We supply motors to builders of small machine tools and handling axes. They need an AC servo motor that bolts onto existing machines and runs from drives and cables already in use.

1. Rating: 6 N·m continuous at 2500 rpm (1.5 kW), with short peaks of 18 N·m, both ways, in air up to 40 °C without a fan.
2. Supply: the existing drive gives three-phase 220 V, 6 A continuous and 18 A peak.
3. Position signals: 2500 lines per turn on A, B and Z, plus rotor position on U, V and W, from 5 V.
4. Machine face: 130 mm square flange, spigot 110 h7 x 5 mm, four M8 screws on a 145 mm circle, put in from the motor's side.
5. Shaft end: 22 h6, tip 57 mm from the mounting face, 6 x 6 x 40 key starting 2.5 mm from the tip, M6 centre thread.
6. Belt pull: 490 N at the middle of the key, for 20,000 hours at full speed.
7. Cables: existing size 28 plugs, one with 4 pins (1 earth, 2 to 4 phases) and one with 15. Both plug in square to the shaft, on the same side. Unused sockets need covers that cannot get lost.
8. Room: at most 200 mm behind the mounting face, and 125 mm from the shaft's axis on the socket side. Nothing else may stand outside the 130 mm square.
9. Mass: at most 8.5 kg, so that one person can fit it.
10. Protection: IP65, with plugs or covers in place.
11. Service: a failed encoder must be replaceable without taking out the rotor.
12. Volume: 20,000 a year. This is a cheap product of its kind, and price decides most orders.

## Design

**What the drive and the belt set**

1. **Torque per ampere.** 6 N·m × 262 rad/s = 1.57 kW. The drive gives 6 A, so the motor must make 1 N·m/A, with a back EMF well under 220 V at 2500 rpm.

2. **Bearing loads.** The belt pulls 34.5 mm ahead of the mounting face. The bearing centres are 12.5 and 122 mm behind it. The front bearing carries 490 × (1 + 47/109.5) = 700 N and the rear one 210 N.

**Getting 6 N·m inside a 130 mm square**

3. **Permanent magnets.** An induction motor loses on current. The drive gives 1.732 × 220 V × 6 A = 2.29 kVA, so power factor times efficiency must reach 0.69. A small induction motor reaches 0.65 to 0.7, which leaves no reserve, and its rotor adds heat with no fan to carry it off.

4. **Stator size.** The outside is 120 mm, the bore 77.6 mm and the stack 58 mm. Rated torque needs a shear of 6/(2π × 0.0388² × 0.058) = 10.9 kPa at the bore. Motors cooled only by their frame usually hold 10 to 20 kPa.

5. **Twelve teeth, one coil each, eight poles.** With a distributed winding in 24 slots, each end turn would span 45°, or 37 mm of arc at mid-slot. Here it steps over a 10 mm tooth. That saves copper and length, and a needle can wind each tooth directly.

6. **Turns and stack length.** Each coil has 41 turns of 1 mm wire, and four coils in series make a phase. At an assumed 1.07 mWb a pole, 1000 rpm gives 4.44 × 66.7 Hz × 164 turns × 0.84 × 1.07 mWb = 43.7 V a phase, or 76 V between lines. Full speed therefore takes 189 V, and about 198 V at rated load with an estimated 3.5 mH a phase. Torque is 3 × 43.7/105 = 1.25 N·m/A cold and about 1.16 with warm magnets. A 50 mm stack would make only about 1.0 warm: 6 N·m from 6 A and 18 N·m from 18 A, with nothing left for drag or saturation. The extra 8 mm costs 16% more sheet and magnet. With 10% allowed for saturation and 0.5 N·m for drag, 18 A now leaves 18 × 1.16 × 0.9 − 0.5 = 18.3 N·m. At that current the 220 V is used up at about 2300 rpm.

7. **Smooth running.** Eight poles and twelve slots cog 24 times a turn, every 15°. Two rows of magnets offset by 7.5° cancel the main part. One rotor sheet serves both rows, because the second half of the stack is turned over.

8. **Magnet hold.** At 2500 rpm a 17.4 g magnet pulls outward with 0.0174 × 0.036 × 262² = 43 N. Over 25 x 29 mm that is 0.06 MPa, and warm epoxy holds several. A 0.25 mm glass band keeps in any chips. The running gap is 0.55 mm.

**Getting the heat out without a fan**

9. **Extruded housing.** A die-cast tube 110 mm long with 1.5° of draft would taper 2.9 mm a side, all to be bored away. An extrusion has a constant wall and gets its grooves free. The stator is shrunk in with 0.1 mm of interference for heat contact.

10. **Pins behind the shrink fit.** Aluminium outgrows steel, so the fit is gone after a rise of 0.1/(120 × 11 × 10⁻⁶) = 76 K. A 4 mm pin in a notch then takes the torque: 18 N·m at 60 mm is 300 N, or 24 MPa across the pin; the notch's edge is still to be worked out. A second pin behind the stack stops it from sliding back.

11. **Cheap steel and film, at a price.** The sheets are DC01 and the slot liners PET. DC01 costs less than silicon steel but loses more heat at 167 Hz, and PET film should stay below about 130 °C. Rated torque and drag take 6.5/1.16 = 5.6 A, so copper loss is 3 × 5.6² × 0.61 Ω = 57 W cold and about 80 W hot, before iron loss. Drag, iron loss included, adds 0.5 × 262 = 131 W. About 0.1 m² of housing at 10 W/m²K sheds only 90 W at 130 °C, so the flange must carry the rest away. This is the design's main risk.

**A shaft that grows and a belt that pulls**

12. **Bearings.** The front bearing must pass over the 22 mm shaft end, so the next standard bore, 25 mm, gives a 6205. At 14 kN rating it lasts (14,000/700)³ million turns, or about 53,000 hours at 2500 rpm. The lighter-loaded rear end gets a 6204.

13. **One located, one floating.** The front bearing is held between shoulders and circlips. Locking both would trap the extra growth of the aluminium body over the steel shaft, about 0.07 mm (109.5 mm × 11 × 10⁻⁶ × 60 K). The rear bearing slides against a wave washer, and an O-ring round it stops creep.

14. **Shaft.** It is C45. Bending is greatest at the front bearing: 490 N × 47 mm on 25 mm diameter gives 15 MPa. The circlip groove, 23.9 mm across, sees 14 MPa, or 58 with a notch factor of 4; C45 bears about 250 in fatigue. At 18 N·m the key's side sees 1640 N over about 34 × 2.2 mm, or 22 MPa, of about 100 allowed.

**An encoder that can be changed and re-zeroed**

15. **Spring plate.** A bought hollow-shaft encoder sits on an 8 mm stub behind the rear bearing. Screwed rigidly to the shield, its own small bearings would take the shaft's growth and runout. A 0.3 mm stainless plate is stiff in rotation and soft along the shaft.

16. **Zeroing.** A flat on the stub clocks the hub to the poles. Slots in the plate's feet allow ±7° of trim. Four screws free the cover, and the rotor stays in.

**Two sockets on one side**

17. **Signal socket on the encoder cover, power socket on the housing.** Both in a row on the cover would add about 42 mm, making 229 mm against the 200 allowed.

18. **Pedestal.** The power socket's solder cups hang 9 mm below its flange, while the housing wall is about 4 mm. A hollow pedestal 24 mm high gives room for them and for coiled lead, so the socket can be soldered while held 40 mm out.

**Keeping water out and earth connected**

19. **Seals.** O-rings of 1.5 mm cord seal both shields and the cover, squeezed by just over a fifth. A 25 x 40 x 5 lip seal closes the shaft. Flat gaskets seal the pedestal and sockets.

20. **Bare collars.** Collars round the screws stop each 1.5 mm gasket at 1.2 mm and carry earth past the rubber. The supply's earth has its own lug on bare housing metal.

**Making, at 20,000 a year**

- Shields, encoder cover and pedestal: die-cast A380, which the volume pays for. Seats are turned after casting, so bearings and spigots do not depend on cast accuracy.
- Housing: 6063-T6 extrusion, sawn, with all seats bored in one chucking.
- Stator and rotor sheets: stamped from 0.5 mm strip, phosphated and glued into stacks.
- Shaft: turned, milled and ground.
- Coils: needle wound in place. Balancing discs and spring plate: stamped from stainless strip.
- End insulators: moulded PBT-GF30. Liners, wedges, gaskets and label: die cut.
- Dust caps: moulded NBR, each with its own strap.
- Bought: bearings, seals, magnets, encoder, sockets, circlips and screws.

**Assembly**

1. Fit liners and insulators to the stator, wind it, push in the wedges, join the star point and varnish.
2. Press in the first pin. Heat the housing to 150 °C, turn the stator until its notch finds the pin, and drop it home. Fit the second pin.
3. Press discs and cores onto the shaft, glue and band the magnets, balance, and press on the rear bearing.
4. Fit the front bearing to its shield, then the rotor and shaft circlip. Guide this unit into the stator on a fixture, against the magnets' pull.
5. Add wave washer, rear shield and lip seal.
6. Connect earth, fit the pedestal, then solder and screw down the power socket.
7. Screw down the encoder's feet, then lock its hub. Hold the rotor with direct current, zero the encoder and tighten.
8. Plug in the signal lead and close the cover. Add key, label and caps.

**Check against the brief**

- Continuous 6 N·m at 40 °C: not shown yet. 6 A makes 6.96 N·m with warm magnets and leaves 0.96 N·m for iron, seal and bearing drag, but on an assumed flux; the back EMF must be measured. The housing alone can't shed the heat, so the buyer must say what his machine's face can take; the heat is then to be tested. If the winding runs too hot, silicon steel sheets and a hotter class of liner come first. There is no temperature sensor in the winding, so the drive's overload trip must be shown to guard it.
- Peak 18 N·m: not shown. 18.3 N·m from 18 A and warm magnets, either way round, is only 2% over, on an assumed flux. The 10% for saturation is an allowance, to be tested; if it is too small, the stack must grow. The brief sets no speed for the peaks; at 2500 rpm they would be missed, because the drive's voltage runs out at about 2300 rpm. The buyer has yet to say if that will do; if not, winding and stack must change.
- Speed on 220 V: by calculation, 189 V of back EMF and about 198 V at rated load. That leaves a bare tenth on assumed flux and inductance, both to be measured.
- Position signals: met by the bought encoder for 2500 lines, A, B and Z from 5 V. Its U, V and W must be ordered for 8 poles, which its description lacks.
- Machine face and shaft end: met as drawn: spigot 110 x 5, bolts on 145, shaft 22 with its tip at 57, key 6 x 6 x 40 starting 2.5 from the tip, M6.
- Belt pull for 20,000 hours: met for bearing fatigue, at about 53,000 hours. Grease life is to be tested.
- Plugs: met, both on one side, with tethered caps.
- Room: met, 187 mm behind the face and 113 mm from the axis over the power cap; on the other three sides all is inside the 130 mm square.
- Mass: met, 8.1 kg.
- IP65: to be tested.
- Encoder change: met, though it must be re-zeroed.
- Volume and cost: the processes suit 20,000 a year; the price is not costed, and must be before release.

I am holding release until the motor has made both torques on the test bench with warm magnets, on the existing drive's 6 and 18 A, and until its price is costed.

design.py (build123d, millimetres) builds the pieces and their assembly, and ends with product, the parts list, where each made piece names the folder of its shop programs. Its other words: bodies: what moves as one, the first standing still; joins: how the copies of a body hold; joints: a tree, each at 0 in the pose drawn; cables: drawn only; order: each copy with the way it comes from, and how far; show: about six seconds of the product at work; stands: false if it is held, hung or bolted down; mounted: what a wall, door or bench holds; in_place: wound, tied or threaded where it sits; carries: the load of its use; yearly: how many are made in a year; spec: the ratings, loads, sizes and flows of such a product; drives: what moves each axis. Part 1 of 2:

FILE: design.py
"""130 mm flange AC servo motor: 6 N m, 2500 rpm, 1.5 kW, 220 V, 8 poles, 12 slots, 2500-line encoder."""
from math import cos, hypot, radians, sin, sqrt, tan

from build123d import *


# Pieces are built with Z along the shaft toward the rear and Y toward the sockets.
# Sizes that end in _Z are stations measured from the mounting face.

# ---- Casting and fits
DRAFT, CORE_DRAFT, STOCK = 1.5, 2.2, 0.5
LEAD_IN = 0.5
SPIGOT_PLAY, PIN_FIT = 0.04, 0.02
TAP_DRILL = {3: 2.5, 4: 3.3, 5: 4.2, 6: 5}
PITCH = {3: 0.5, 4: 0.7, 5: 0.8, 6: 1}
CLEAR = {3: 3.4, 5: 5.5}

# ---- Mounting face: spigot 110 h7 x 5, four M8 bolts on a 145 circle
FLANGE, FLANGE_T, FLANGE_R = 130, 14, 8
SPIGOT_D, SPIGOT_H, SPIGOT_BORE = 110, 5, 101
BOLT_CIRCLE, BOLT_HOLE, BOLT_SINK = 145, 9, 11.5
HUB_D, HUB_Z, RECESS_Z = 63, -4, 2
RIB_W, RIB_Z = 3.5, -3
SHIELD_WALL, POCKET_LAND, POCKET_R, POCKET_DRAFT, POCKET_SLOT_W = 4, 1, 1.2, 3, 2.7
DIMPLE_D, DIMPLE_DEEP, DIMPLE_OFF = 5.5, 6, 10.8  # cast behind the flange's corners, clear of an M8 washer

# ---- Body
HOUSING_L, REAR_T, REAR_EDGE, COVER_L = 110, 12, 0.5, 51
REAR_Z = FLANGE_T + HOUSING_L
COVER_Z = REAR_Z + REAR_T
HOUSING_W, SIDE_W, TUBE_D = 129, 82, 128
GROOVES, GROOVE_FIRST, GROOVE_PITCH, GROOVE_W = 8, 4, 4.7, 2.7
GROOVE_ROOT_D, GROOVE_DEEP, GROOVE_SHALLOW = 126, 2.7, 1.7
CHEEK_GROOVES, CHEEK_GROOVE_W, CHEEK_GROOVE_DEEP = (51.5, 55.5, 59.5), 2.2, 1
TIE_CIRCLE, TIE_ANGLE, TIE_BORE, TIE_SINK = 136, 59, 10.5, 6
TIE_L, TIE_THREAD, REAR_TIE_BORE, REAR_TIE_SINK = 20, 16, 9.5, 6  # M5
DOWEL_D, DOWEL_L, DOWEL_IN, DOWEL_HOLE, DOWEL_AT = 3, 10, 6, 3.1, (-52.5, 37.5)  # clocks each shield
RAW_BORE, FRONT_SEAT, STATOR_D, REAR_SEAT, COVER_SEAT = 118, 119, 120, 121, 76
SEAT_L, RELIEF_D = 6, 120.5  # the stator slides and turns freely in the relief behind its seat
CORD, GLAND_W, GLAND_DEEP, GLAND_FROM = 1.5, 2, 1.15, 1.4  # O-ring glands, 22% squeeze

# ---- Encoder cover
COVER_D, COVER_OVER_FINS, COVER_WALL, COVER_EDGE = 82, 84, 3, 3
COVER_FOOT, COVER_FIN_L = 8, 39
COVER_FINS, BOSS_FIN, COVER_FIN_T, COVER_FLAT = (15.5, 21.5, 27.5), 25, 3, 21
LUG_CIRCLE, LUG_D = 107, 9
BOSS_TOP, BOSS_L = 55, 44
BOSS_POCKET_Y, BOSS_POCKET_DEEP = 58, 26
LUG_THREAD, BOSS_THREAD, FOOT_THREAD = 7, 8, 8.5  # M3

# ---- Sockets: shell size 28, square flange with four M3 screws
POWER_Z, SIGNAL_Z = 103, 159.5
PEDESTAL, PEDESTAL_H, POCKET, POST_D = 42, 24, 35, 8
SOCKET_FLANGE, SOCKET_FLANGE_T, SOCKET_HOLES = 39, 2.5, 31
SHELL_D, SHELL_H, NECK_D, NECK_H = 30, 20, 29, 1.8
SHELL_BORE, SHELL_BACK, INSERT_TOP, CUP_L = 26, 5, 6, 4
POWER_PINS = [(5, 5), (5, -5), (-5, -5), (-5, 5)]  # earth, U, V, W
SIGNAL_PINS = [(4.5 * (k - (n - 1) / 2), 4.5 * (row - 1.5)) for row, n in enumerate((3, 4, 5, 3)) for k in range(n)]
GASKET, GASKET_T, GASKET_HOLE = 40.5, 1.5, 5.5
STOP_D, STOP_H = 5.4, 1.2  # bare collars round the screws: they stop each gasket at 20% squeeze and carry the earth across it
CAP_D, CAP_STRETCH, CAP_H, BRIM_D, BRIM_T = 34, 0.7, 15, 39, 2
TAB_W, TAB_REACH, STRAP_W, STRAP_T, STRAP_REACH = 8, 26, 8, 1.5, 27
LABEL, LABEL_T, LABEL_Z = (40, 30), 0.1, 42
LEAD_D, LEAD_HOLE, LEAD_Z = 2.2, 14, 110
# Slack of the earth, U, V and W leads, coiled in the pedestal as (across, toward the front, above the housing). It lets the socket lift 50 mm
# for soldering; the earth lead has the most, so it is the last to come taut
SLACK_LOOPS = [
    [(7, 6, 13.5), (13, 0, 14), (12.5, -8.5, 9), (3, -14.5, 9), (-6.5, -12.5, 19), (-12, -3.5, 18), (-7.5, 3.5, 10), (0.5, 5, 10)],
    [(-4, -10, 7), (-10.5, -8.5, 11.5), (-14.5, -3, 16), (-13, 3, 18), (-8, 8.5, 15), (-3.5, 8.5, 9), (1, 3.5, 6.5), (4, -3, 10)],
    [(-6.5, -5.5, 9), (-14, 1, 14), (-12.5, 8, 17), (-1.5, 12, 19), (8.5, 7, 19.5), (13.5, -3, 16), (9, -8, 10), (-0.5, -7, 9.5)],
    [(-3, -4.5, 8.5), (-10, 4, 8), (-6.5, 13, 6), (3.5, 14, 4.5), (12.5, 8, 3.5), (12.5, -2.5, 3.5), (4, -6.5, 4.5), (-4.5, -0.5, 8)]]
PHASES = [(8, 1, (-1, -10)), (10, 2, (-2, -4.5)), (9, 3, (2.5, -7))]  # U, V, W: first coil, contact, place in the grommet
EARTH_X, EARTH_Z, EARTH_LUG_T, EARTH_LUG_L, EARTH_LUG_H = -6, 96, 0.8, 7.5, 5
SPOT_DEEP, SPOT_D, EARTH_SEAT_W, EARTH_SEAT_RUN = 0.3, 6, 10, 5  # bare spot faces under the pedestal's collars and the earth lug

# ---- Shaft: end 22 h6 with a DIN 6885 A 6 x 6 x 40 key and a DIN 332 M6 centre thread
SHAFT_D, TIP_Z, SHOULDER_D, SHOULDER_Z = 22, -57, 24.8, -7
KEY_W, KEY_L, KEY_FROM_TIP, KEYWAY_DEEP = 6, 40, 2.5, 3.5
KEY_FIT = 0.03  # P9
JACK_HOLE, JACK_FROM_END = 3, 8
END_THREAD, CENTRE_D = 22, 7
KEY_ANGLE = 240
FRONT_BEARING, FRONT_BEARING_Z = (25, 52, 15), 5  # 6205, located
ABUTMENT_D, BEARING_CORNER = 46, 1  # an unbroken shoulder, within the 46.4 that a 6205 allows
REAR_BEARING, REAR_BEARING_Z = (20, 47, 14), 115  # 6204, floating
JOURNAL_FIT = 0.01  # k5
SEAL_D, SEAL_W, SEAL_Z, SEAL_STOP_D = 40, 5, -3.2, 36
TRACK_D = 24.95  # within the seal's 25 h11, and the bearing passes over it without scoring it
SHAFT_CLIP_D, SHAFT_CLIP_T, SHAFT_GROOVE_W = 23.9, 1.2, 1.3  # DIN 471
BORE_CLIP_D, BORE_CLIP_T, BORE_GROOVE_W = 55, 2, 2.15  # DIN 472, with more than its 4.5 of bore behind the groove
FRONT_BOSS_D, FRONT_BOSS_Z, REAR_BOSS_D, REAR_BOSS_Z = 61, 27.5, 55, 114
WAVE_GAP, WAVE_T, WAVE_PRELOAD = 2, 0.6, 0.3
COLLAR_D, COLLAR_L = 37, 4
STUB_D, STUB_PLAY, STUB_Z, STUB_END_Z = 8, 0.02, 140, 160
STUB_FLAT, STUB_FLAT_W = 3.5, 5  # from the axis; in line with the groove of the rotor sheets, so it clocks the encoder to the poles

# ---- Active parts
SHEET, SHEETS, STACK_Z = 0.5, 116, 32
STACK = SHEET * SHEETS
SLOTS, STATOR_BORE, TOOTH_W, TOOTH_NECK, TOOTH_ROOT, SLOT_MOUTH = 12, 77.6, 10, 41, 52.7, 3
SHRINK_FIT, CORE_FIT = 0.1, 0.04
PEG_CIRCLE, PEG_HOLE, STATOR_PIN, STATOR_PIN_L, STATOR_PIN_Z, NOTCH_DEEP, NOTCH_PLAY = 111, 3, 4, 6, 88, 2, 0.2
LINER_T, LINER_R, LINER_L, WEDGE_T, WEDGE_W = 0.25, 0.5, 63, 0.35, 10  # for creepage, liners stand 2.5 proud of the stack and lap 3.5 under the wedge
SADDLE_H, SADDLE_R, GUARD_H, GUARD_T, INSULATOR_T = 4.5, 2, 11, 1.8, 2
WIRE, ENAMEL, WIRE_PITCH = 1, 0.04, 1.1  # IEC 60317-13 grade 2, class 200: 1.094 over the enamel at most
# Layers start at the tooth's root and leave the winding needle a lane as wide as the slot's mouth
LAYER_TURNS = (9, 9, 9, 9, 5)  # four coils of 41 turns a phase: 1.2 ohm between lines, 76 V per 1000 rpm cold, 1.16 N m/A warm
ENTRY_R, ENTRY_L, ENTRY_SLOT, TAIL_H = 1.6, 1.5, 2.4, 5
POLES, CORE_D, CORE_BORE, SKEW = 8, 68, 32, 7.5
MAGNET_T, MAGNET_EDGE, POLE_RIB_W, POLE_RIB_H = 4, 1.4, 1.6, 0.8
BAND_T = 0.25  # leaves a running gap of 0.55
TONGUE_H, TONGUE_PLAY = 2.5, 0.04
DISC_D, DISC_T = 64, 3
STAR_D, STAR_L = 5, 12

# ---- Encoder
ENCODER_D, ENCODER_L, ENCODER_Z, ENCODER_BASE, ENCODER_SCREWS = 48, 27, 148, 10, 30
ENCODER_COLLAR, ENCODER_HUB_Z = 16, STUB_Z + 1  # the hub stands clear of the shaft's shoulder: the spring plate alone sets its place
SET_SCREW_L, SET_SCREW_Z, SET_SCREW_ANGLES = 4, 144.5, (KEY_ANGLE, KEY_ANGLE - 120)  # the first lies on the index and bears on the flat
CODE_DISC_UP, BOARD_UP, BOARD_T = 12, 15, 1.6
HEADER_AT, HEADER, PLUG_L = (-12, 9), (6, 14, 5), 5
PLUG_UP = BOARD_UP + BOARD_T + HEADER[2] / 2
SIGNAL_LEAD_D, GRIP_R, GRIP_ANGLE, GRIP = 3.5, 27, 270, (7, 6, 6)
SPACER_D, SPACER_T = 6, 1
PLATE_T, PLATE_R, PLATE_W, PLATE_LEG, PLATE_REACH, PLATE_RING, PLATE_BORE = 0.3, 1.2, 16, 22, 33, 38, 20
FOOT_CIRCLE, FOOT_TRIM = 57, 14

# ---- Places worked out from the sizes
KEY_Z = TIP_Z + KEY_FROM_TIP + KEY_L / 2
STACK_MID_Z, STACK_END_Z = STACK_Z + STACK / 2, STACK_Z + STACK
COLLAR_Z = STACK_END_Z + DISC_T
SEAL_STOP_Z = SEAL_Z + SEAL_W
FRONT_BEARING_END_Z = FRONT_BEARING_Z + FRONT_BEARING[2]
REAR_BEARING_END_Z = REAR_BEARING_Z + REAR_BEARING[2]
CREEP_Z, CREEP_GLAND_D = REAR_BEARING_Z + REAR_BEARING[2] / 2, REAR_BEARING[1] + 2.6  # O-ring that keeps the floating ring from creeping round
CREEP_GLAND = (CREEP_Z - REAR_Z - GLAND_W / 2, CREEP_Z - REAR_Z + GLAND_W / 2)
CORE_KEYWAY = (FRONT_BEARING_END_Z - KEY_W, STACK_END_Z + KEY_W / 2 - 0.2)
CORE_KEYWAY_FLOOR = CORE_BORE / 2 - TONGUE_H - 0.2
SLOT_ANGLE = 360 / SLOTS
COIL_T = len(LAYER_TURNS) * WIRE_PITCH
COIL_INSIDE = (TOOTH_W + 2 * LINER_T, STACK + 2 * SADDLE_H)
COIL_START = (TOOTH_ROOT - LINER_T - WIRE_PITCH / 2, (COIL_INSIDE[0] + WIRE_PITCH) / 2)
GUARD_BACK = TOOTH_ROOT + INSULATOR_T
COIL_ENTRY = (GUARD_BACK + LEAD_D / 2, COIL_START[1] + ENTRY_R + ENTRY_L, COIL_INSIDE[1] / 2 - SADDLE_R + ENTRY_R)
PEDESTAL_Y, EARTH_Y = HOUSING_W / 2 + STOP_H, HOUSING_W / 2 - SPOT_DEEP
# Two pins lock the stator when heat eases its fit. The first stands at the mouth of the seat and guides the notch all the way in; the second
# stands behind the stack. A flat ram presses each flush with the housing, inside the pedestal's gasket
STATOR_PINS = [(0, STATOR_PIN_Z), (-EARTH_X, STACK_END_Z + STATOR_PIN / 2 + 0.3)]
PLATE_H = ENCODER_Z - SPACER_T - COVER_Z
FROM_BASE = (Align.CENTER, Align.CENTER, Align.MIN)
FROM_TOP = (Align.CENTER, Align.CENTER, Align.MAX)


def turned(point, angle):
    x, y, a = *point, radians(angle)
    return x * cos(a) - y * sin(a), x * sin(a) + y * cos(a)


def on_circle(diameter, count, start=0):
    return [turned((diameter / 2, 0), start + k * 360 / count) for k in range(count)]


BOLTS = on_circle(BOLT_CIRCLE, 4, 45)
TIES = on_circle(TIE_CIRCLE, 4, TIE_ANGLE)
LUGS = on_circle(LUG_CIRCLE, 4, TIE_ANGLE)
FEET = on_circle(FOOT_CIRCLE, 2)
PLATE_SCREWS = on_circle(ENCODER_SCREWS, 2, 90)
PEGS = on_circle(PEG_CIRCLE, 3)
SOCKET_SCREWS = [(x * SOCKET_HOLES / 2, y * SOCKET_HOLES / 2) for x, y in ((1, 1), (-1, 1), (-1, -1), (1, -1))]
SLOT_NECK = turned((TOOTH_NECK, -TOOTH_W / 2), SLOT_ANGLE / 2)
SLOT_ROOT = turned((TOOTH_ROOT, -TOOTH_W / 2), SLOT_ANGLE / 2)
SLOT_APEX = (TOOTH_ROOT / cos(radians(SLOT_ANGLE / 2)), 0)


# ---- Turned contours as (radius, z), each from its open end inward
def mouth(diameter, z, way, size=LEAD_IN):
    """Lead-in of a bore that starts at z and runs along way."""
    return [(diameter / 2 + size, z), (diameter / 2, z + way * size)]


def nose(diameter, z, way, size=LEAD_IN):
    """Lead-in of a shaft step or spigot that starts at z and runs along way."""
    return [(diameter / 2 - size, z), (diameter / 2, z + way * size)]


def spigot(seat, face, way):
    """A spigot that stands on a face and points along way."""
    d = seat - SPIGOT_PLAY
    return [*nose(d, face + way * SEAT_L, -way), (d / 2, face)]


MOUNT_SPIGOT = [*nose(SPIGOT_D, -SPIGOT_H, 1), (SPIGOT_D / 2, 0)]
FRONT_SPIGOT = spigot(FRONT_SEAT, FLANGE_T, 1)
SEAL_BORE = [*mouth(SEAL_D, HUB_Z, 1, 0.8), (SEAL_D / 2, SEAL_STOP_Z)]
FRONT_BORE = [*mouth(FRONT_BEARING[1], FRONT_BOSS_Z, -1), (FRONT_BEARING[1] / 2, FRONT_BEARING_Z), (ABUTMENT_D / 2, FRONT_BEARING_Z),
              (ABUTMENT_D / 2, FRONT_BEARING_Z - 1), (SEAL_STOP_D / 2, FRONT_BEARING_Z - 1), (SEAL_STOP_D / 2, SEAL_STOP_Z - 1.5)]
REAR_SPIGOT = spigot(REAR_SEAT, 0, -1)
COVER_SPIGOT = spigot(COVER_SEAT, REAR_T, 1)
WAVE_FLOOR = REAR_BEARING_END_Z + WAVE_GAP - REAR_Z
REAR_BORE = [*mouth(REAR_BEARING[1], REAR_BOSS_Z - REAR_Z, 1), (REAR_BEARING[1] / 2, WAVE_FLOOR), (18, WAVE_FLOOR),
             (18, WAVE_FLOOR + 1), (11, WAVE_FLOOR + 1), (11, REAR_T + 1)]
HOUSING_BORE = [(REAR_SEAT / 2 + LEAD_IN, HOUSING_L), (REAR_SEAT / 2, HOUSING_L - 1), (REAR_SEAT / 2, HOUSING_L - SEAT_L - 1),
                (RELIEF_D / 2, HOUSING_L - SEAT_L - 2), (RELIEF_D / 2, STACK_END_Z - FLANGE_T), (STATOR_D / 2, STATOR_PIN_Z - FLANGE_T),
                (STATOR_D / 2, STACK_Z - FLANGE_T), (FRONT_SEAT / 2, STACK_Z - FLANGE_T), (FRONT_SEAT / 2, 1), (FRONT_SEAT / 2 + LEAD_IN, 0)]
COVER_BORE = [(COVER_SEAT / 2 + LEAD_IN, 0), (COVER_SEAT / 2, 1), (COVER_SEAT / 2, SEAT_L + 0.3)]
SHAFT_FRONT = [*nose(SHAFT_D, TIP_Z, 1, 1), (SHAFT_D / 2, SHOULDER_Z),
               *nose(SHOULDER_D, SHOULDER_Z, 1), (SHOULDER_D / 2, HUB_Z), (TRACK_D / 2, HUB_Z), (TRACK_D / 2, FRONT_BEARING_Z),
               *nose(FRONT_BEARING[0] + JOURNAL_FIT, FRONT_BEARING_Z, 1)[1:], ((FRONT_BEARING[0] + JOURNAL_FIT) / 2, FRONT_BEARING_END_Z),
               *nose(CORE_BORE + CORE_FIT, FRONT_BEARING_END_Z, 1), ((CORE_BORE + CORE_FIT) / 2, COLLAR_Z),
               *nose(COLLAR_D, COLLAR_Z, 1)]
SHAFT_REAR = [*nose(STUB_D - STUB_PLAY, STUB_END_Z, -1), ((STUB_D - STUB_PLAY) / 2, STUB_Z),
              *nose(19, STUB_Z, -1), (9.5, REAR_BEARING_END_Z + LEAD_IN),
              ((REAR_BEARING[0] + JOURNAL_FIT) / 2, REAR_BEARING_END_Z), ((REAR_BEARING[0] + JOURNAL_FIT) / 2, REAR_BEARING_Z),
              *nose(27, REAR_BEARING_Z, -1), (13.5, COLLAR_Z + COLLAR_L),
              *nose(COLLAR_D, COLLAR_Z + COLLAR_L, -1)]


# ---- Features that several pieces share
def ring(points, blends=(), radius=1.2):
    """The solid that a (radius, z) outline sweeps about Z, with the corners numbered in blends rounded."""
    with BuildPart() as part:
        with BuildSketch(Plane.XZ) as outline:
            with BuildLine():
                Polyline(*points, close=True)
            make_face()
            if blends:
                fillet([outline.vertices().sort_by_distance((*points[k], 0))[0] for k in blends], radius)
        revolve(axis=Axis.Z)
    return part.part


def bore(contour):
    """What a boring bar takes out inside a contour."""
    (r, z), end = contour[0], contour[-1][1]
    out = z + (1 if z > end else -1)
    return ring([(0, out), (r, out), *contour, (0, end)])


def around(contour):
    """What a turning tool takes off outside a spigot, down to the face that it stands on."""
    (r, z), end = contour[0], contour[-1][1]
    out = z + (1 if z > end else -1)
    return ring([(FLANGE, out), (r, out), *contour, (FLANGE, end)])


def tube(inner, outer, start, end):
    return ring([(inner / 2, start), (outer / 2, start), (outer / 2, end), (inner / 2, end)])


def gland(seat, face, way):
    """O-ring groove in a spigot."""
    return tube(seat - 2 * GLAND_DEEP, seat + 1, face + way * GLAND_FROM, face + way * (GLAND_FROM + GLAND_W))


def drill_depth(size, thread):
    return thread + 3 * PITCH[size]


def drilled(diameter, depth):
    """A blind hole along -Z with the drill's point."""
    r = diameter / 2
    return ring([(0, 0), (r, 0), (r, -depth), (0, -depth - r * tan(radians(20)))])


def tapped(size, thread):
    """A blind tapped hole along -Z."""
    r, depth = TAP_DRILL[size] / 2, drill_depth(size, thread)
    return ring([(0, 0), (size / 2, 0), (size / 2, -thread), (r, -thread), (r, -depth), (0, -depth - r * tan(radians(20)))])


def body_outline(over=0):
    """Square with its corners relieved for the mounting bolts."""
    with BuildSketch() as outline:
        for angle in (0, 90):
            RectangleRounded(HOUSING_W + over, SIDE_W + over, 1 + over, rotation=angle)
        Circle((TUBE_D + over) / 2)
    return outline.sketch


def socket_pocket(depth):
    """The drafted room under a socket, between four screw posts; it narrows toward Z = depth."""
    with BuildPart() as part:
        for z in (0, depth):
            lean = abs(z) * tan(radians(CORE_DRAFT))
            with BuildSketch(Plane.XY.offset(z)) as pocket:
                Rectangle(POCKET - 2 * lean, POCKET - 2 * lean)
                with GridLocations(SOCKET_HOLES + POST_D, SOCKET_HOLES + POST_D, 2, 2):
                    RectangleRounded(2 * (POST_D + lean), 2 * (POST_D + lean), POST_D / 2 - 0.5 + lean, mode=Mode.SUBTRACT)
                fillet([v for v in pocket.vertices() if max(abs(v.X), abs(v.Y)) > POCKET / 2 - lean - 0.01], 2.2 - lean)
        loft(ruled=True)
    return part.part


# ---- Shields, housing and covers
def rim_pockets(seat, face, floor):
    # Core out a shield's rim from its joint face, inside the roots of the grooves: the housing's end shuts each pocket all round
    reach = HOUSING_W / 2 - GROOVE_DEEP - POCKET_LAND
    to_cheek, to_screw = SIDE_W / 2 - CHEEK_GROOVE_DEEP - POCKET_LAND, TIES[0][0] - TIE_BORE / 2 - POCKET_LAND
    with BuildPart() as side:
        for hand, wide in ((1, to_cheek), (-1, to_screw)):
            for z in (face, floor):
                with BuildSketch(Plane.XY.offset(z)):
                    Rectangle(reach - POCKET_R, wide - POCKET_R, align=(Align.MIN, Align.MIN if hand > 0 else Align.MAX))
                    Circle(seat / 2 + 0.8 + POCKET_R, mode=Mode.SUBTRACT)
                    offset(amount=POCKET_R - abs(z - face) * tan(radians(POCKET_DRAFT)))
            loft(ruled=True)
    with BuildPart() as part:
        with PolarLocations(0, 4):
            add(side.part)
    return part.part


def front_pockets():
    face = FLANGE_T + STOCK
    with BuildPart() as part:
        add(rim_pockets(FRONT_SEAT, face, SHIELD_WALL + 1))
        # Under the housing's wall where it passes each mounting bolt
        with BuildSketch(Plane.XY.offset(face)):
            with BuildLine(mode=Mode.PRIVATE):
                arc = CenterArc((0, 0), (FRONT_SEAT + TUBE_D) / 4, -10, 18)
            with PolarLocations(0, 4, 45):
                SlotArc(arc, POCKET_SLOT_W)
        extrude(amount=SHIELD_WALL + 2 - face, dir=(0, 0, 1), taper=POCKET_DRAFT)
        # Dimples thin the corners
        with PolarLocations(BOLT_CIRCLE / 2, 4, 45):
            with Locations(*[(*turned((DIMPLE_OFF, 0), angle), face) for angle in (-85, 0, 85)]):
                Cone(DIMPLE_D / 2 - 0.6, DIMPLE_D / 2, DIMPLE_DEEP, align=FROM_TOP)
    return part.part


def rear_pockets():
    return rim_pockets(REAR_SEAT, -STOCK, REAR_T - SHIELD_WALL - 1)


def front_shield_casting():
    floor, seat, bearing = RECESS_Z + SHIELD_WALL, FRONT_SEAT / 2, FRONT_BEARING[1] / 2
    back, top = FLANGE_T + STOCK, FLANGE_T + SEAT_L
    with BuildPart() as part:
        with BuildSketch(Plane.XY.offset(back)):
            RectangleRounded(FLANGE, FLANGE, FLANGE_R)
        extrude(amount=-(back + STOCK), taper=1)
        add(ring([(0, -SPIGOT_H), (SPIGOT_D / 2 + 0.4, -SPIGOT_H), (SPIGOT_D / 2 + 0.6, 0), (0, 0)]))
        add(ring([(0, FLANGE_T), (seat + 0.7, FLANGE_T), (seat + 0.4, top), (0, top)]))
        # Recess between hub and spigot
        add(ring([(HUB_D / 2, HUB_Z), (HUB_D / 2 + 1, RECESS_Z), (SPIGOT_BORE / 2 - 1, RECESS_Z), (SPIGOT_BORE / 2, -SPIGOT_H),
                  (0, -SPIGOT_H), (0, HUB_Z)], blends=(0, 1, 2)), mode=Mode.SUBTRACT)
        # Four ribs across the recess
        for angle in range(45, 360, 90):
            with BuildSketch(Plane.YZ.rotated((0, 0, angle)).offset(HUB_D / 2 - 2)) as rib:
                flank = [(RIB_W / 2, RIB_Z), (RIB_W / 2 + 0.8, RECESS_Z), (RIB_W / 2 + 4, RECESS_Z + 1)]
                Polygon(*flank, *[(-x, z) for x, z in flank[::-1]], align=None)
                fillet([v for v in rib.vertices() if v.Y < RECESS_Z + 0.5], 1.2)
            extrude(amount=(SPIGOT_BORE - HUB_D) / 2 + 3)
        # Room for the end turns, bearing boss and its ribs
        add(ring([(0, floor), (seat - 3.3, floor), (seat - 2.7, top), (0, top)], blends=(1,)), mode=Mode.SUBTRACT)
        add(ring([(0, floor - 1), (FRONT_BOSS_D / 2 + 3, floor - 1), (FRONT_BOSS_D / 2 + 3, floor), (FRONT_BOSS_D / 2 + 0.9, floor),
                  (FRONT_BOSS_D / 2, FRONT_BOSS_Z), (0, FRONT_BOSS_Z)], blends=(3,)))
        with BuildSketch(Plane.XY.offset(floor - 1)):
            with PolarLocations((FRONT_BOSS_D / 2 + seat) / 2 - 1, 8, 22.5):
                Rectangle(seat - FRONT_BOSS_D / 2, 3.5)
        extrude(amount=FLANGE_T - floor, taper=3)
        # Cored bores
        add(bore([(SEAL_D / 2 - 0.4, HUB_Z), (SEAL_D / 2 - 0.8, SEAL_STOP_Z - STOCK)]), mode=Mode.SUBTRACT)
        add(bore([(bearing - 0.3, FRONT_BOSS_Z), (bearing - 1, FRONT_BEARING_Z + 0.3), (22.6, FRONT_BEARING_Z + 0.3), (22.5, FRONT_BEARING_Z - 0.7),
                  (SEAL_STOP_D / 2 - 0.4, FRONT_BEARING_Z - 0.7), (SEAL_STOP_D / 2 - 0.8, SEAL_STOP_Z - 1.5)]), mode=Mode.SUBTRACT)
        # Cored bolt holes and screw pockets
        with Locations(*[(x, y, -STOCK) for x, y in BOLTS]):
            Cone(BOLT_HOLE / 2 - 0.25, BOLT_HOLE / 2 - 0.8, back + STOCK, align=FROM_BASE, mode=Mode.SUBTRACT)
        with Locations(*[(x, y, -STOCK) for x, y in TIES]):
            Cone(TIE_BORE / 2 - 0.3, TIE_BORE / 2 - 0.7, TIE_SINK, align=FROM_BASE, mode=Mode.SUBTRACT)
            Cone(CLEAR[5] / 2, CLEAR[5] / 2 - 0.7, back + STOCK, align=FROM_BASE, mode=Mode.SUBTRACT)
        add(front_pockets(), mode=Mode.SUBTRACT)
    return part.part


def make_front_shield():
    with BuildPart() as part:
        add(front_shield_casting())
        add([around(MOUNT_SPIGOT), around(FRONT_SPIGOT), bore(SEAL_BORE)], mode=Mode.SUBTRACT)
        mounting_face = part.faces().filter_by(Plane.XY).sort_by_distance((*BOLTS[0], 0))[0]
        chamfer(mounting_face.outer_wire().edges(), LEAD_IN)
        add([bore(FRONT_BORE), gland(FRONT_SEAT, FLANGE_T, 1)], mode=Mode.SUBTRACT)
        add(tube(SEAL_D, BORE_CLIP_D, FRONT_BEARING_END_Z, FRONT_BEARING_END_Z + BORE_GROOVE_W), mode=Mode.SUBTRACT)
        with Locations(*[Location((x, y, 0), (180, 0, 0)) for x, y in BOLTS]):
            CounterSinkHole(BOLT_HOLE / 2, BOLT_SINK / 2, counter_sink_angle=90)
        with Locations(*[Location((x, y, 0), (180, 0, 0)) for x, y in TIES]):
            CounterBoreHole(CLEAR[5] / 2, TIE_BORE / 2, TIE_SINK)
        with Locations((*DOWEL_AT, FLANGE_T)):
            add(drilled(DOWEL_HOLE, DOWEL_L - DOWEL_IN + 1), mode=Mode.SUBTRACT)
    return part.part


def fin_groove(deep):
    """A groove below Y = 0, with a round root and the rounds of the fin tips beside it."""
    w = GROOVE_W / 2
    with BuildSketch() as groove:
        Polygon((-w, -deep), (w, -deep), (w, 0), (w + 0.7, 0), (w + 0.7, 1), (-w - 0.7, 1), (-w - 0.7, 0), (-w, 0), align=None)
        fillet([v for v in groove.vertices() if abs(v.Y) < 0.01 and abs(v.X) < w + 0.01], 0.5)
        fillet(groove.vertices().group_by(Axis.Y)[0], 0.9)
    return groove.sketch


def side_grooves(first):
    """The grooves of one side, from the one numbered first outward, and of its two cheeks."""
    half = HOUSING_W / 2
    with BuildSketch() as grooves:
        for k in range(first, GROOVES):
            x = GROOVE_FIRST + k * GROOVE_PITCH
            for hand in (1, -1):
                over_screw = hand > 0 and k >= GROOVES - 2
                deep = GROOVE_SHALLOW if over_screw else min(half - sqrt((GROOVE_ROOT_D / 2) ** 2 - x ** 2), GROOVE_DEEP)
                with Locations((hand * x, half)):
                    add(fin_groove(deep))
        with Locations(*[(hand * SIDE_W / 2, y) for y in CHEEK_GROOVES for hand in (1, -1)]):
            RectangleRounded(2 * CHEEK_GROOVE_DEEP, CHEEK_GROOVE_W, 0.6)
    return grooves.sketch


def housing_section():
    with BuildSketch() as section:
        add(body_outline())
        # The socket side keeps a plain strip for label and pedestal
        add(side_grooves(GROOVES // 2), mode=Mode.SUBTRACT)
        with PolarLocations(0, 3, 90, 270):
            add(side_grooves(0), mode=Mode.SUBTRACT)
        Circle(RAW_BORE / 2, mode=Mode.SUBTRACT)
    return section.sketch


def side_plane(y, z):
    """A plane on the socket side: its X is the motor's, its Y points to the front."""
    return Plane((0, y, z), x_dir=(1, 0, 0), z_dir=(0, 1, 0))


def make_housing():
    with BuildPart() as part:
        extrude(housing_section(), amount=HOUSING_L)
        add(bore(HOUSING_BORE), mode=Mode.SUBTRACT)
        for z, flip in ((0, 180), (HOUSING_L, 0)):
            with Locations(*[Location((x, y, z), (flip, 0, 0)) for x, y in TIES]):
                add(tapped(5, TIE_THREAD), mode=Mode.SUBTRACT)
            with Locations(Location((*DOWEL_AT, z), (flip, 0, 0))):
                add(drilled(DOWEL_D - PIN_FIT, DOWEL_IN + 1), mode=Mode.SUBTRACT)
        # Pedestal screws, lead hole, earth screw and stator pins
        for x, z, diameter in [*[(x, POWER_Z + y, 3) for x, y in SOCKET_SCREWS], (0, LEAD_Z, LEAD_HOLE), (EARTH_X, EARTH_Z, 4),
                               *[(x, z, STATOR_PIN - PIN_FIT) for x, z in STATOR_PINS]]:
            with Locations(side_plane(HOUSING_W / 2, z - FLANGE_T).location * Pos(x, 0)):
                Cylinder(diameter / 2, 12, align=FROM_TOP, mode=Mode.SUBTRACT)
        # Earth seats, kept free of paint, and dry under the pedestal's gasket
        with BuildSketch(side_plane(EARTH_Y, POWER_Z - FLANGE_T)):
            with Locations(*SOCKET_SCREWS):
                Circle(SPOT_D / 2)
            with Locations((EARTH_X + EARTH_SEAT_RUN / 2, POWER_Z - EARTH_Z)):
                SlotCenterToCenter(EARTH_SEAT_RUN, EARTH_SEAT_W)
        extrude(amount=SPOT_DEEP, mode=Mode.SUBTRACT)
    return part.part


def rear_shield_casting():
    floor, seat, boss, cover = REAR_T - SHIELD_WALL, REAR_SEAT / 2, REAR_BOSS_Z - REAR_Z, COVER_SEAT / 2
    with BuildPart() as part:
        with BuildSketch(Plane.XY.offset(-STOCK)):
            add(body_outline(FLANGE - HOUSING_W))
        extrude(amount=REAR_T + 2 * STOCK, taper=1)
        chamfer(part.faces().sort_by(Axis.Z)[-1].edges(), REAR_EDGE + STOCK)
        add(ring([(0, -SEAT_L), (seat + 0.4, -SEAT_L), (seat + 0.7, 0), (0, 0)]))
        # Cover spigot round the encoder's floor
        add(ring([(0, REAR_T), (cover + 0.7, REAR_T), (cover + 0.4, REAR_T + SEAT_L), (0, REAR_T + SEAT_L)]))
        add(ring([(0, REAR_T), (cover - 3.7, REAR_T), (cover - 3.3, REAR_T + SEAT_L), (0, REAR_T + SEAT_L)], blends=(1,), radius=0.8), mode=Mode.SUBTRACT)
        # Room for the leads, bearing boss, ribs and the bosses of the encoder's feet
        add(ring([(0, floor), (seat - 3.6, floor), (seat - 3, -SEAT_L), (0, -SEAT_L)], blends=(1,)), mode=Mode.SUBTRACT)
        add(ring([(0, floor + 1), (REAR_BOSS_D / 2 + 3, floor + 1), (REAR_BOSS_D / 2 + 3, floor), (REAR_BOSS_D / 2 + 0.8, floor),
                  (REAR_BOSS_D / 2, boss), (0, boss)], blends=(3,)))
        with BuildSketch(Plane.XY.offset(floor + 1)):
            with PolarLocations((REAR_BOSS_D / 2 + seat) / 2 - 1, 4, 45):
                Rectangle(seat - REAR_BOSS_D / 2, 3.5)
        extrude(amount=-7, taper=3)
        with Locations(*[(x, y, floor + 1) for x, y in FEET]):
            Cone(3.2, 3.6, 10, align=FROM_TOP)
        # Bosses that keep the holes of the cover screws blind
        with BuildSketch(Plane.XY.offset(floor + 1)):
            with PolarLocations(LUG_CIRCLE / 2 + 1, 4, TIE_ANGLE):
                SlotCenterToCenter(2, 7)
        extrude(amount=-7.5, taper=3)
        # Cored bore
        add(bore([(REAR_BEARING[1] / 2 - 0.3, boss), (REAR_BEARING[1] / 2 - 1, WAVE_FLOOR - 0.3), (17.6, WAVE_FLOOR - 0.3), (17.5, WAVE_FLOOR + 0.7),
                  (10.6, WAVE_FLOOR + 0.7), (10.2, REAR_T + 1)]), mode=Mode.SUBTRACT)
        # Cored screw holes
        with Locations(*[(x, y, REAR_T + STOCK) for x, y in TIES]):
            Cone(REAR_TIE_BORE / 2 - 0.7, REAR_TIE_BORE / 2 - 0.3, REAR_TIE_SINK, align=FROM_TOP, mode=Mode.SUBTRACT)
            Cone(CLEAR[5] / 2 - 0.7, CLEAR[5] / 2, REAR_T + 2 * STOCK, align=FROM_TOP, mode=Mode.SUBTRACT)
        add(rear_pockets(), mode=Mode.SUBTRACT)
    return part.part


def make_rear_shield():
    with BuildPart() as part:
        add(rear_shield_casting())
        add([around(REAR_SPIGOT), around(COVER_SPIGOT), bore(REAR_BORE)], mode=Mode.SUBTRACT)
        add([gland(REAR_SEAT, 0, -1), gland(COVER_SEAT, REAR_T, 1)], mode=Mode.SUBTRACT)
        add(tube(REAR_BEARING[0], CREEP_GLAND_D, *CREEP_GLAND), mode=Mode.SUBTRACT)
        with Locations((0, 0, REAR_T)):
            with Locations(*TIES):
                CounterBoreHole(CLEAR[5] / 2, REAR_TIE_BORE / 2, REAR_TIE_SINK)
            with Locations(*FEET):
                add(tapped(3, FOOT_THREAD), mode=Mode.SUBTRACT)
            with Locations(*LUGS):
                add(tapped(3, LUG_THREAD), mode=Mode.SUBTRACT)
        with Locations(Location((*DOWEL_AT, 0), (180, 0, 0))):
            add(drilled(DOWEL_HOLE, DOWEL_L - DOWEL_IN + 1), mode=Mode.SUBTRACT)
    return part.part


def cover_fins(fins):
    """Drafted ribs, as (place, width), on one side of the cover."""
    with BuildPart() as part:
        with BuildSketch(Plane.XY.offset(-STOCK)):
            for x, width in fins:
                with Locations((x, COVER_OVER_FINS / 2)):
                    RectangleRounded(width, 20, 1.2, align=(Align.CENTER, Align.MAX))
        extrude(amount=COVER_FIN_L + STOCK, taper=1)
    return part.part


def encoder_cover_casting():
    r, lean = COVER_D / 2, tan(radians(CORE_DRAFT))
    base = Plane.XY.offset(-STOCK)
    fins = [(hand * x, COVER_FIN_T) for x in COVER_FINS for hand in (1, -1)]
    with BuildPart() as part:
        add(ring([(0, -STOCK), (r, -STOCK), (r - COVER_L * lean, COVER_L), (0, COVER_L)], blends=(2,), radius=COVER_EDGE))
        # Fins and a flat on three sides, and a fin each side of the socket boss
        with PolarLocations(0, 3, 90, 270):
            add(cover_fins([(0, COVER_FLAT), *fins]))
        add(cover_fins([(BOSS_FIN, COVER_FIN_T), (-BOSS_FIN, COVER_FIN_T)]))
        # Foot with four screw lugs
        with BuildSketch(base):
            for angle in (0, 90):
                RectangleRounded(COVER_OVER_FINS + 0.4, 2 * COVER_FINS[-1] + COVER_FIN_T + 0.4, 1.2, rotation=angle)
            with PolarLocations(0, 4):
                with Locations((LUGS[0][0], LUGS[0][1] - LUG_D)):
                    SlotCenterToCenter(2 * LUG_D, LUG_D, rotation=90)
        extrude(amount=COVER_FOOT + STOCK, taper=1)
        # Socket boss
        with BuildSketch(base):
            RectangleRounded(PEDESTAL, BOSS_TOP + STOP_H + 1.1, 1.5, align=(Align.CENTER, Align.MIN))
        extrude(amount=BOSS_L + STOCK, taper=1)
        add(cover_room(), mode=Mode.SUBTRACT)
        with Locations(side_plane(BOSS_POCKET_Y, SIGNAL_Z - COVER_Z)):
            add(socket_pocket(-BOSS_POCKET_DEEP), mode=Mode.SUBTRACT)
    return part.part


def cover_room():
    # The encoder's room, and a pocket that thins the boss's front wall
    r, top = COVER_SEAT / 2 - 0.3, COVER_L - COVER_WALL
    with BuildPart() as part:
        add(ring([(0, -STOCK), (r, -STOCK), (r - top * tan(radians(CORE_DRAFT)), top), (0, top)], blends=(2,), radius=1.5))
        with BuildSketch(Plane.XY.offset(-STOCK)) as pocket:
            Rectangle(PEDESTAL - 2 * COVER_WALL, BOSS_TOP - COVER_WALL, align=(Align.CENTER, Align.MIN))
            Circle(COVER_D / 2, mode=Mode.SUBTRACT)
            fillet(pocket.vertices(), 1.5)
        extrude(amount=3.5, dir=(0, 0, 1), taper=5)
    return part.part


def make_encoder_cover():
    with BuildPart() as part:
        add(encoder_cover_casting())
        split(bisect_by=Plane.XY)
        add(bore(COVER_BORE), mode=Mode.SUBTRACT)
        with Locations(*[(x, y, COVER_FOOT) for x, y in LUGS]):
            Cylinder(CLEAR[3] / 2, COVER_FOOT, align=FROM_TOP, mode=Mode.SUBTRACT)
        with Locations(side_plane(BOSS_TOP, SIGNAL_Z - COVER_Z)):
            Box(COVER_L, COVER_L, 3, align=FROM_BASE, mode=Mode.SUBTRACT)
            with Locations(*[(x, y, STOP_H) for x, y in SOCKET_SCREWS]):
                Cylinder(STOP_D / 2, STOP_H, align=FROM_TOP)
                add(tapped(3, BOSS_THREAD), mode=Mode.SUBTRACT)
    return part.part


def pedestal_casting():
    with BuildPart() as part:
        with BuildSketch():
            RectangleRounded(PEDESTAL, PEDESTAL, 2.5)
        extrude(amount=PEDESTAL_H, taper=DRAFT)
        add(socket_pocket(PEDESTAL_H), mode=Mode.SUBTRACT)
        for z, flip, high in ((0, 180, STOP_H + SPOT_DEEP), (PEDESTAL_H, 0, STOP_H)):
            with Locations(*[Location((x, y, z), (flip, 0, 0)) for x, y in SOCKET_SCREWS]):
                Cone(STOP_D / 2, STOP_D / 2 - 0.1, high, align=FROM_BASE)
    return part.part


def make_pedestal():
    with BuildPart() as part:
        add(pedestal_casting())
        with Locations(*SOCKET_SCREWS):
            Hole(CLEAR[3] / 2)
    return part.part


def make_dust_cap():
    """Soft cap with a pull tab; its strap ends in a ring round the socket's neck. Z = 0 is the socket flange's top."""
    top = SHELL_H - SOCKET_FLANGE_T + BRIM_T
    grip = (SHELL_D - CAP_STRETCH) / 2
    with BuildPart() as part:
        add(ring([(0, top), (13.5, top), (14, top - 0.4), (15.5, top - 0.4), (16, top), (BRIM_D / 2, top), (BRIM_D / 2, top - BRIM_T), (CAP_D / 2, top - BRIM_T),
                  (CAP_D / 2, top - CAP_H), (grip + 0.6, top - CAP_H), (grip, top - CAP_H + 1), (grip, top - BRIM_T), (0, top - BRIM_T)], blends=(5, 7), radius=0.6))
        add(tube(NECK_D - CAP_STRETCH, CAP_D, 0, STRAP_T))
        with BuildSketch(Plane.XY.offset(top - BRIM_T)):
            with Locations((TAB_W - TAB_REACH, 0)):
                SlotOverall(2 * TAB_W, TAB_W)
        extrude(amount=STRAP_T)
        high = top - BRIM_T + STRAP_T
        with BuildSketch(Plane.XZ):
            with Locations((0, high / 2)):
                RectangleRounded(2 * STRAP_REACH, high, 8)
                RectangleRounded(2 * (STRAP_REACH - STRAP_T), high - 2 * STRAP_T, 8 - STRAP_T, mode=Mode.SUBTRACT)
            split(bisect_by=Plane.YZ.offset(CAP_D / 2 - 1))
        extrude(amount=STRAP_W / 2, both=True)
    return part.part


def make_label():
    with BuildPart() as part:
        with BuildSketch():
            RectangleRounded(*LABEL, 2)
        extrude(amount=LABEL_T)
    return part.part


def make_socket_gasket():
    with BuildPart() as part:
        with BuildSketch():
            RectangleRounded(GASKET, GASKET, 3)
            Circle(SHELL_BORE / 2 + 0.25, mode=Mode.SUBTRACT)
            with Locations(*SOCKET_SCREWS):
                Circle(GASKET_HOLE / 2, mode=Mode.SUBTRACT)
        extrude(amount=GASKET_T)
    return part.part


def make_pedestal_gasket():
    with BuildPart() as part:
        with BuildSketch():
            RectangleRounded(PEDESTAL, PEDESTAL, 2.5)
            Circle(POCKET / 2 - 0.5, mode=Mode.SUBTRACT)
            with Locations(*SOCKET_SCREWS):
                Circle(GASKET_HOLE / 2, mode=Mode.SUBTRACT)
        extrude(amount=GASKET_T)
    return part.part


# ---- Rotor
def make_shaft():
    with BuildPart() as part:
        add(ring([(0, TIP_Z), *SHAFT_FRONT, *SHAFT_REAR[::-1], (0, STUB_END_Z)]))
        add(tube(SHAFT_CLIP_D, COLLAR_D, FRONT_BEARING_Z - SHAFT_GROOVE_W, FRONT_BEARING_Z), mode=Mode.SUBTRACT)
        with Locations(Location((0, 0, TIP_Z), (180, 0, 0))):
            add(tapped(6, END_THREAD), mode=Mode.SUBTRACT)
            Cone(0, CENTRE_D / 2, CENTRE_D / 2 / tan(radians(30)), align=FROM_TOP, mode=Mode.SUBTRACT)
        with BuildSketch(Plane.YZ.offset(SHAFT_D / 2 - KEYWAY_DEEP)):
            with Locations((0, KEY_Z)):
                SlotOverall(KEY_L, KEY_W - KEY_FIT, rotation=90)
        extrude(amount=KEY_W, mode=Mode.SUBTRACT)
        # Groove for the tongues of the rotor sheets, open to the front
        with BuildSketch(Plane.YZ.offset(CORE_KEYWAY_FLOOR)):
            with Locations((0, sum(CORE_KEYWAY) / 2)):
                SlotOverall(CORE_KEYWAY[1] - CORE_KEYWAY[0], KEY_W, rotation=90)
        extrude(amount=KEY_W, mode=Mode.SUBTRACT)
        with BuildSketch(Plane.YZ.offset(STUB_FLAT)):
            with Locations((0, SET_SCREW_Z)):
                Rectangle(STUB_D, STUB_FLAT_W)
        extrude(amount=STUB_D / 2, mode=Mode.SUBTRACT)
    return part.part


def rotor_outline():
    with BuildSketch() as outline:
        Circle(CORE_D / 2)
        with PolarLocations(CORE_D / 2, POLES, 180 / POLES + SKEW / 2):
            RectangleRounded(2 * POLE_RIB_H, POLE_RIB_W, 0.3)
        Circle(CORE_BORE / 2, mode=Mode.SUBTRACT)
        with Locations((CORE_BORE / 2, 0)):
            RectangleRounded(2 * TONGUE_H, KEY_W - TONGUE_PLAY, 0.5)
    return outline.sketch


def make_rotor_lamination():
    """The tongue is half the skew off a pole, so the second stack, turned over, is offset by the whole skew."""
    with BuildPart() as part:
        extrude(rotor_outline(), amount=SHEET)
    return part.part


def make_balancing_disc():
    with BuildPart() as part:
        Cylinder(DISC_D / 2, DISC_T, align=FROM_BASE)
        Hole(CORE_BORE / 2)
        chamfer(part.edges().filter_by(GeomType.CIRCLE).group_by(Axis.Z)[-1].sort_by(SortBy.RADIUS)[0], LEAD_IN)
    return part.part


def make_magnet():
    r = CORE_D / 2
    with BuildPart() as part:
        with BuildSketch():
            with BuildLine():
                edge = turned((r + MAGNET_EDGE, -POLE_RIB_W / 2 - 0.05), 180 / POLES)
                foot = turned((r - 2, -POLE_RIB_W / 2 - 0.05), 180 / POLES)
                ThreePointArc(edge, (r + MAGNET_T, 0), (edge[0], -edge[1]))
                Polyline(edge, foot, (foot[0], -foot[1]), (edge[0], -edge[1]))
            make_face()
            Circle(r + 0.02, mode=Mode.SUBTRACT)
        extrude(amount=STACK / 2, dir=(0, 0, 1))
    return part.part


def make_magnet_band():
    with BuildPart() as part:
        Cylinder(CORE_D / 2 + MAGNET_T + BAND_T, STACK, align=FROM_BASE)
        Hole(CORE_D / 2 + MAGNET_T)
    return part.part


def make_key():
    with BuildPart() as part:
        with BuildSketch(Plane.YZ):
            SlotOverall(KEY_L, KEY_W, rotation=90)
        extrude(amount=KEY_W)
        chamfer(part.faces().filter_by(Axis.X).edges(), 0.3)
        with Locations(Plane.YZ.location * Pos(0, JACK_FROM_END - KEY_L / 2)):
            Hole(JACK_HOLE / 2)
    return part.part


# ---- Stator
def slot_outline():
    """One slot, about the X axis."""
    with BuildSketch() as slot:
        Polygon((SLOT_NECK[0], -SLOT_NECK[1]), (SLOT_ROOT[0], -SLOT_ROOT[1]), SLOT_APEX, SLOT_ROOT, SLOT_NECK, align=None)
        fillet([v for v in slot.vertices() if v.X > SLOT_NECK[0] + 1], LINER_R + LINER_T)
    return slot.sketch


def make_stator_lamination():
    with BuildPart() as part:
        with BuildSketch():
            Circle((STATOR_D + SHRINK_FIT) / 2)
            Circle(STATOR_BORE / 2, mode=Mode.SUBTRACT)
            with PolarLocations(0, SLOTS, SLOT_ANGLE / 2):
                add(slot_outline(), mode=Mode.SUBTRACT)
            with PolarLocations(STATOR_BORE / 2, SLOTS, SLOT_ANGLE / 2):
                Rectangle(6, SLOT_MOUTH, mode=Mode.SUBTRACT)
            with Locations(*PEGS):
                Circle(PEG_HOLE / 2, mode=Mode.SUBTRACT)
            with Locations((0, STATOR_D / 2)):
                RectangleRounded(STATOR_PIN + NOTCH_PLAY, 2 * NOTCH_DEEP, 0.3, mode=Mode.SUBTRACT)
        extrude(amount=SHEET)
    return part.part


def saddle_pockets():
    """Core each saddle out from the stack's side."""
    with BuildPart() as part:
        with BuildSketch():
            with PolarLocations((TOOTH_NECK + TOOTH_ROOT + 1) / 2, SLOTS):
                RectangleRounded(TOOTH_ROOT - TOOTH_NECK - 1, TOOTH_W - 2 * INSULATOR_T, 1)
        extrude(amount=SADDLE_H - INSULATOR_T, taper=3)
    return part.part

def make_end_insulator():
    """Covers one end of the stack: a saddle on each tooth between two guards that keep the end turns in.
    The wire runs from coil to coil round the back of the outer guards, and enters through a slot in each."""
    inner = STATOR_BORE / 2 + 0.3
    with BuildPart() as tooth:
        with BuildSketch(Plane.YZ.offset(inner + 1)) as saddle:
            Rectangle(TOOTH_W, SADDLE_H, align=(Align.CENTER, Align.MIN))
            fillet(saddle.vertices().group_by(Axis.Y)[-1], SADDLE_R)
        extrude(amount=TOOTH_ROOT - inner)
        with BuildSketch():
            Polygon((inner, -7), (inner + 1.3, -7), (TOOTH_NECK, -4.5), (TOOTH_NECK, 4.5), (inner + 1.3, 7), (inner, 7), align=None)
            with Locations((GUARD_BACK - GUARD_T / 2, 0)):
                Rectangle(GUARD_T, 2 * TOOTH_W)
                with Locations((0, COIL_START[1])):
                    Rectangle(GUARD_T, ENTRY_SLOT, mode=Mode.SUBTRACT)
        extrude(amount=GUARD_H, taper=1)
    with BuildPart() as part:
        with BuildSketch():
            Circle(STATOR_D / 2 - NOTCH_DEEP)
            RegularPolygon(TOOTH_ROOT, SLOTS, major_radius=False, rotation=SLOT_ANGLE / 2, mode=Mode.SUBTRACT)
        extrude(amount=INSULATOR_T)
        with PolarLocations(0, SLOTS):
            add(tooth.part)
        add(saddle_pockets(), mode=Mode.SUBTRACT)
        with Locations(*PEGS):
            Cone(PEG_HOLE / 2 - 0.15, PEG_HOLE / 2 - 0.05, 2, align=FROM_TOP)
    return part.part


def make_slot_liner():
    """Lines the whole slot: both legs fold in under the tooth tips, up to the slot's mouth."""
    with BuildPart() as part:
        with BuildSketch() as film:
            add(slot_outline())
            fillet(film.vertices().group_by(Axis.X)[0], LINER_R + LINER_T)
            offset(amount=-LINER_T, mode=Mode.SUBTRACT)
            with Locations((SLOT_NECK[0], 0)):
                Rectangle(2, SLOT_MOUTH, mode=Mode.SUBTRACT)
        extrude(amount=LINER_L / 2, both=True)
    return part.part


def make_slot_wedge():
    with BuildPart() as part:
        with BuildSketch():
            RectangleRounded(WEDGE_W, LINER_L, 1)
        extrude(amount=WEDGE_T)
    return part.part


def coil_sides():
    """Where the wire passes through the two slots, in winding order. Each turn crosses to the next at the front; each layer climbs at the rear."""
    x, y = COIL_START
    sides = []
    for layer, turns in enumerate(LAYER_TURNS):
        step, out = -WIRE_PITCH * (-1) ** layer, y + layer * WIRE_PITCH
        for _ in range(turns):
            sides += [(x, out), (x + step, -out)]
            x += step
    return sides


def end_turn_radius(side):
    return abs(side[1]) - COIL_INSIDE[0] / 2 + SADDLE_R


def wire_corner(start, heading, toward, radius, drift):
    """A quarter turn of the wire, which moves sideways by drift on its way."""
    if drift.length < 0.01:
        return Edge.make_tangent_arc(start, heading, start + (heading + toward) * radius)
    points = [start + (heading * sin(radians(a)) + toward * (1 - cos(radians(a)))) * radius + drift * (a / 90) for a in range(0, 91, 10)]
    return Edge.make_spline(points, [heading, toward])


def make_coil():
    """Enamelled wire wound in layers round the tooth on the X axis, with both ends at the rear; its start comes in below the upper layers."""
    straight, top, sides = COIL_INSIDE[1] / 2 - SADDLE_R, STACK / 2 + TAIL_H, coil_sides()
    start, still = Vector(COIL_ENTRY), Vector()
    corners = [wire_corner(start - Vector(0, ENTRY_L, 0), Vector(0, -1, 0), Vector(-1, 0, 0), ENTRY_R, still),
               wire_corner(Vector(COIL_START[0] + ENTRY_R, COIL_START[1], start.Z), Vector(-1, 0, 0), Vector(0, 0, -1), ENTRY_R, still)]
    for k, (a, b) in enumerate(zip(sides, sides[1:])):
        way, r = Vector(0, 0, 1 if k % 2 else -1), end_turn_radius(b)
        a, b = Vector(a) + way * straight, Vector(b) + way * straight
        across, middle = Vector(0, (b - a).Y, 0).normalized(), Vector((b - a).X / 2, 0, 0)
        corners += [wire_corner(a, way, across, r, middle), wire_corner(b - middle + (way - across) * r, across, -way, r, middle)]
    ends = [start, *[corner @ k for corner in corners for k in (0, 1)], (*sides[-1], top)]
    runs = [Edge.make_line(a, b) for a, b in zip(ends[::2], ends[1::2])]
    path = Wire([runs[0], *[edge for pair in zip(corners, runs[1:]) for edge in pair]])
    with BuildPart() as part:
        with BuildSketch(Plane(path @ 0, x_dir=(1, 0, 0), z_dir=path % 0)):
            Circle(WIRE / 2 + ENAMEL)
        sweep(path=path)
    return part.part


# ---- Encoder
def make_spring_plate():
    """Stiff about the shaft, soft along it: two spacers hold the encoder off the web, which bends both ways. Z = 0 is under the feet."""
    with BuildPart() as part:
        with BuildSketch(Plane.XZ) as side:
            Polygon((0, PLATE_H - PLATE_T), (PLATE_LEG, PLATE_H - PLATE_T), (PLATE_LEG, 0), (PLATE_REACH, 0), (PLATE_REACH, PLATE_T),
                    (PLATE_LEG + PLATE_T, PLATE_T), (PLATE_LEG + PLATE_T, PLATE_H), (0, PLATE_H), align=None)
            for x, z, radius in ((PLATE_LEG, PLATE_H - PLATE_T, PLATE_R), (PLATE_LEG + PLATE_T, PLATE_T, PLATE_R),
                                 (PLATE_LEG, 0, PLATE_R + PLATE_T), (PLATE_LEG + PLATE_T, PLATE_H, PLATE_R + PLATE_T)):
                fillet(side.vertices().sort_by_distance((x, z, 0))[0], radius)
            mirror(about=Plane.YZ)
        extrude(amount=PLATE_RING, both=True)
        extrude(plate_plan(), amount=PLATE_H, mode=Mode.INTERSECT)
    return part.part


def plate_plan(spread=0):
    """The plate seen along the shaft; its feet lie further out by spread when it is flat. The curved slots trim the encoder to the poles."""
    with BuildSketch() as foot:
        Rectangle(PLATE_REACH, PLATE_W, align=(Align.MIN, Align.CENTER))
        Circle(PLATE_REACH - 0.1, mode=Mode.INTERSECT)
        fillet([v for v in foot.vertices() if v.X > 1 and abs(v.Y) > 1], 1.5)
        with BuildLine(mode=Mode.PRIVATE):
            arc = CenterArc((0, 0), FOOT_CIRCLE / 2, -FOOT_TRIM / 2, FOOT_TRIM)
        SlotArc(arc, CLEAR[3], mode=Mode.SUBTRACT)
    with BuildSketch() as plan:
        with PolarLocations(spread, 2):
            add(foot.sketch)
        Circle(PLATE_RING / 2)
        Circle(PLATE_BORE / 2, mode=Mode.SUBTRACT)
        with Locations(*PLATE_SCREWS):
            Circle(CLEAR[3] / 2, mode=Mode.SUBTRACT)
    return plan.sketch


def make_encoder_body():
    with BuildPart() as part:
        Cylinder(ENCODER_D / 2, ENCODER_BASE, align=FROM_BASE)
        add(tube(ENCODER_D - 7, ENCODER_D - 3, ENCODER_BASE, BOARD_UP))
        Hole(6.05)
        with Locations(*PLATE_SCREWS):
            Cylinder(1.5, 7, align=FROM_BASE, mode=Mode.SUBTRACT)
    return part.part


def make_encoder_hub():
    with BuildPart() as part:
        add(ring([*mouth(STUB_D, ENCODER_HUB_Z - ENCODER_Z, 1), (STUB_D / 2, BOARD_UP - 1), (6, BOARD_UP - 1), (6, CODE_DISC_UP), (9, CODE_DISC_UP), (9, ENCODER_BASE + 0.1),
                  (6, ENCODER_BASE + 0.1), (6, -0.1), (ENCODER_COLLAR / 2, -0.1), (ENCODER_COLLAR / 2, ENCODER_HUB_Z - ENCODER_Z)]))
        for angle in SET_SCREW_ANGLES:
            with Locations(Pos(0, 0, SET_SCREW_Z - ENCODER_Z) * Rot(0, 0, angle) * Rot(0, 90, 0)):
                Cylinder(1.5, ENCODER_COLLAR, align=FROM_BASE, mode=Mode.SUBTRACT)
    return part.part


def make_code_disc():
    with BuildPart() as part:
        add(tube(12, ENCODER_D - 10, CODE_DISC_UP, CODE_DISC_UP + 1))
    return part.part


def make_encoder_board():
    with BuildPart() as part:
        add(tube(10, ENCODER_D - 3.4, BOARD_UP, BOARD_UP + BOARD_T))
        with Locations((0, 0, BOARD_UP + BOARD_T)):
            with Locations(HEADER_AT):
                Box(*HEADER, align=FROM_BASE)
            with Locations((-4, -13), (6, 13)):  # line drivers
                Box(10, 4, 1.6, align=FROM_BASE)
            with Locations((13, -3)):  # comparator
                Box(6, 6, 1.2, align=FROM_BASE)
        with Locations((15, 0, BOARD_UP)):  # read head
            Box(5, 6, 1.4, align=FROM_TOP)
        add(make_encoder_plug(), mode=Mode.SUBTRACT)
    return part.part


def make_encoder_plug():
    with BuildPart() as part:
        with Locations((HEADER_AT[0] - HEADER[0] / 2, HEADER_AT[1], PLUG_UP)):
            Box(PLUG_L, HEADER[1] - 2, HEADER[2] - 2)
            Box(PLUG_L, 2, HEADER[2] / 2, align=FROM_BASE)  # key
    return part.part


def make_encoder_lid():
    with BuildPart() as part:
        r = ENCODER_D / 2
        add(ring([(r - 1.5, ENCODER_BASE), (r, ENCODER_BASE), (r, ENCODER_L), (0, ENCODER_L), (0, ENCODER_L - 1.5), (r - 1.5, ENCODER_L - 1.5)], blends=(2,)))
        with Locations((-r, HEADER_AT[1], BOARD_UP + 1)):
            Box(r, HEADER[1] + 1, HEADER[2] + 2, align=FROM_BASE, mode=Mode.SUBTRACT)
        # The lead snaps into a grip, which keeps its pull and shaking off the plug
        with Locations(Rot(0, 0, GRIP_ANGLE) * Pos(GRIP_R, 0, PLUG_UP)):
            Box(*GRIP)
            Cylinder(SIGNAL_LEAD_D / 2 - 0.1, GRIP[1], rotation=(90, 0, 0), mode=Mode.SUBTRACT)
            Box(SIGNAL_LEAD_D - 1, *GRIP[1:], align=FROM_BASE, mode=Mode.SUBTRACT)
    return part.part
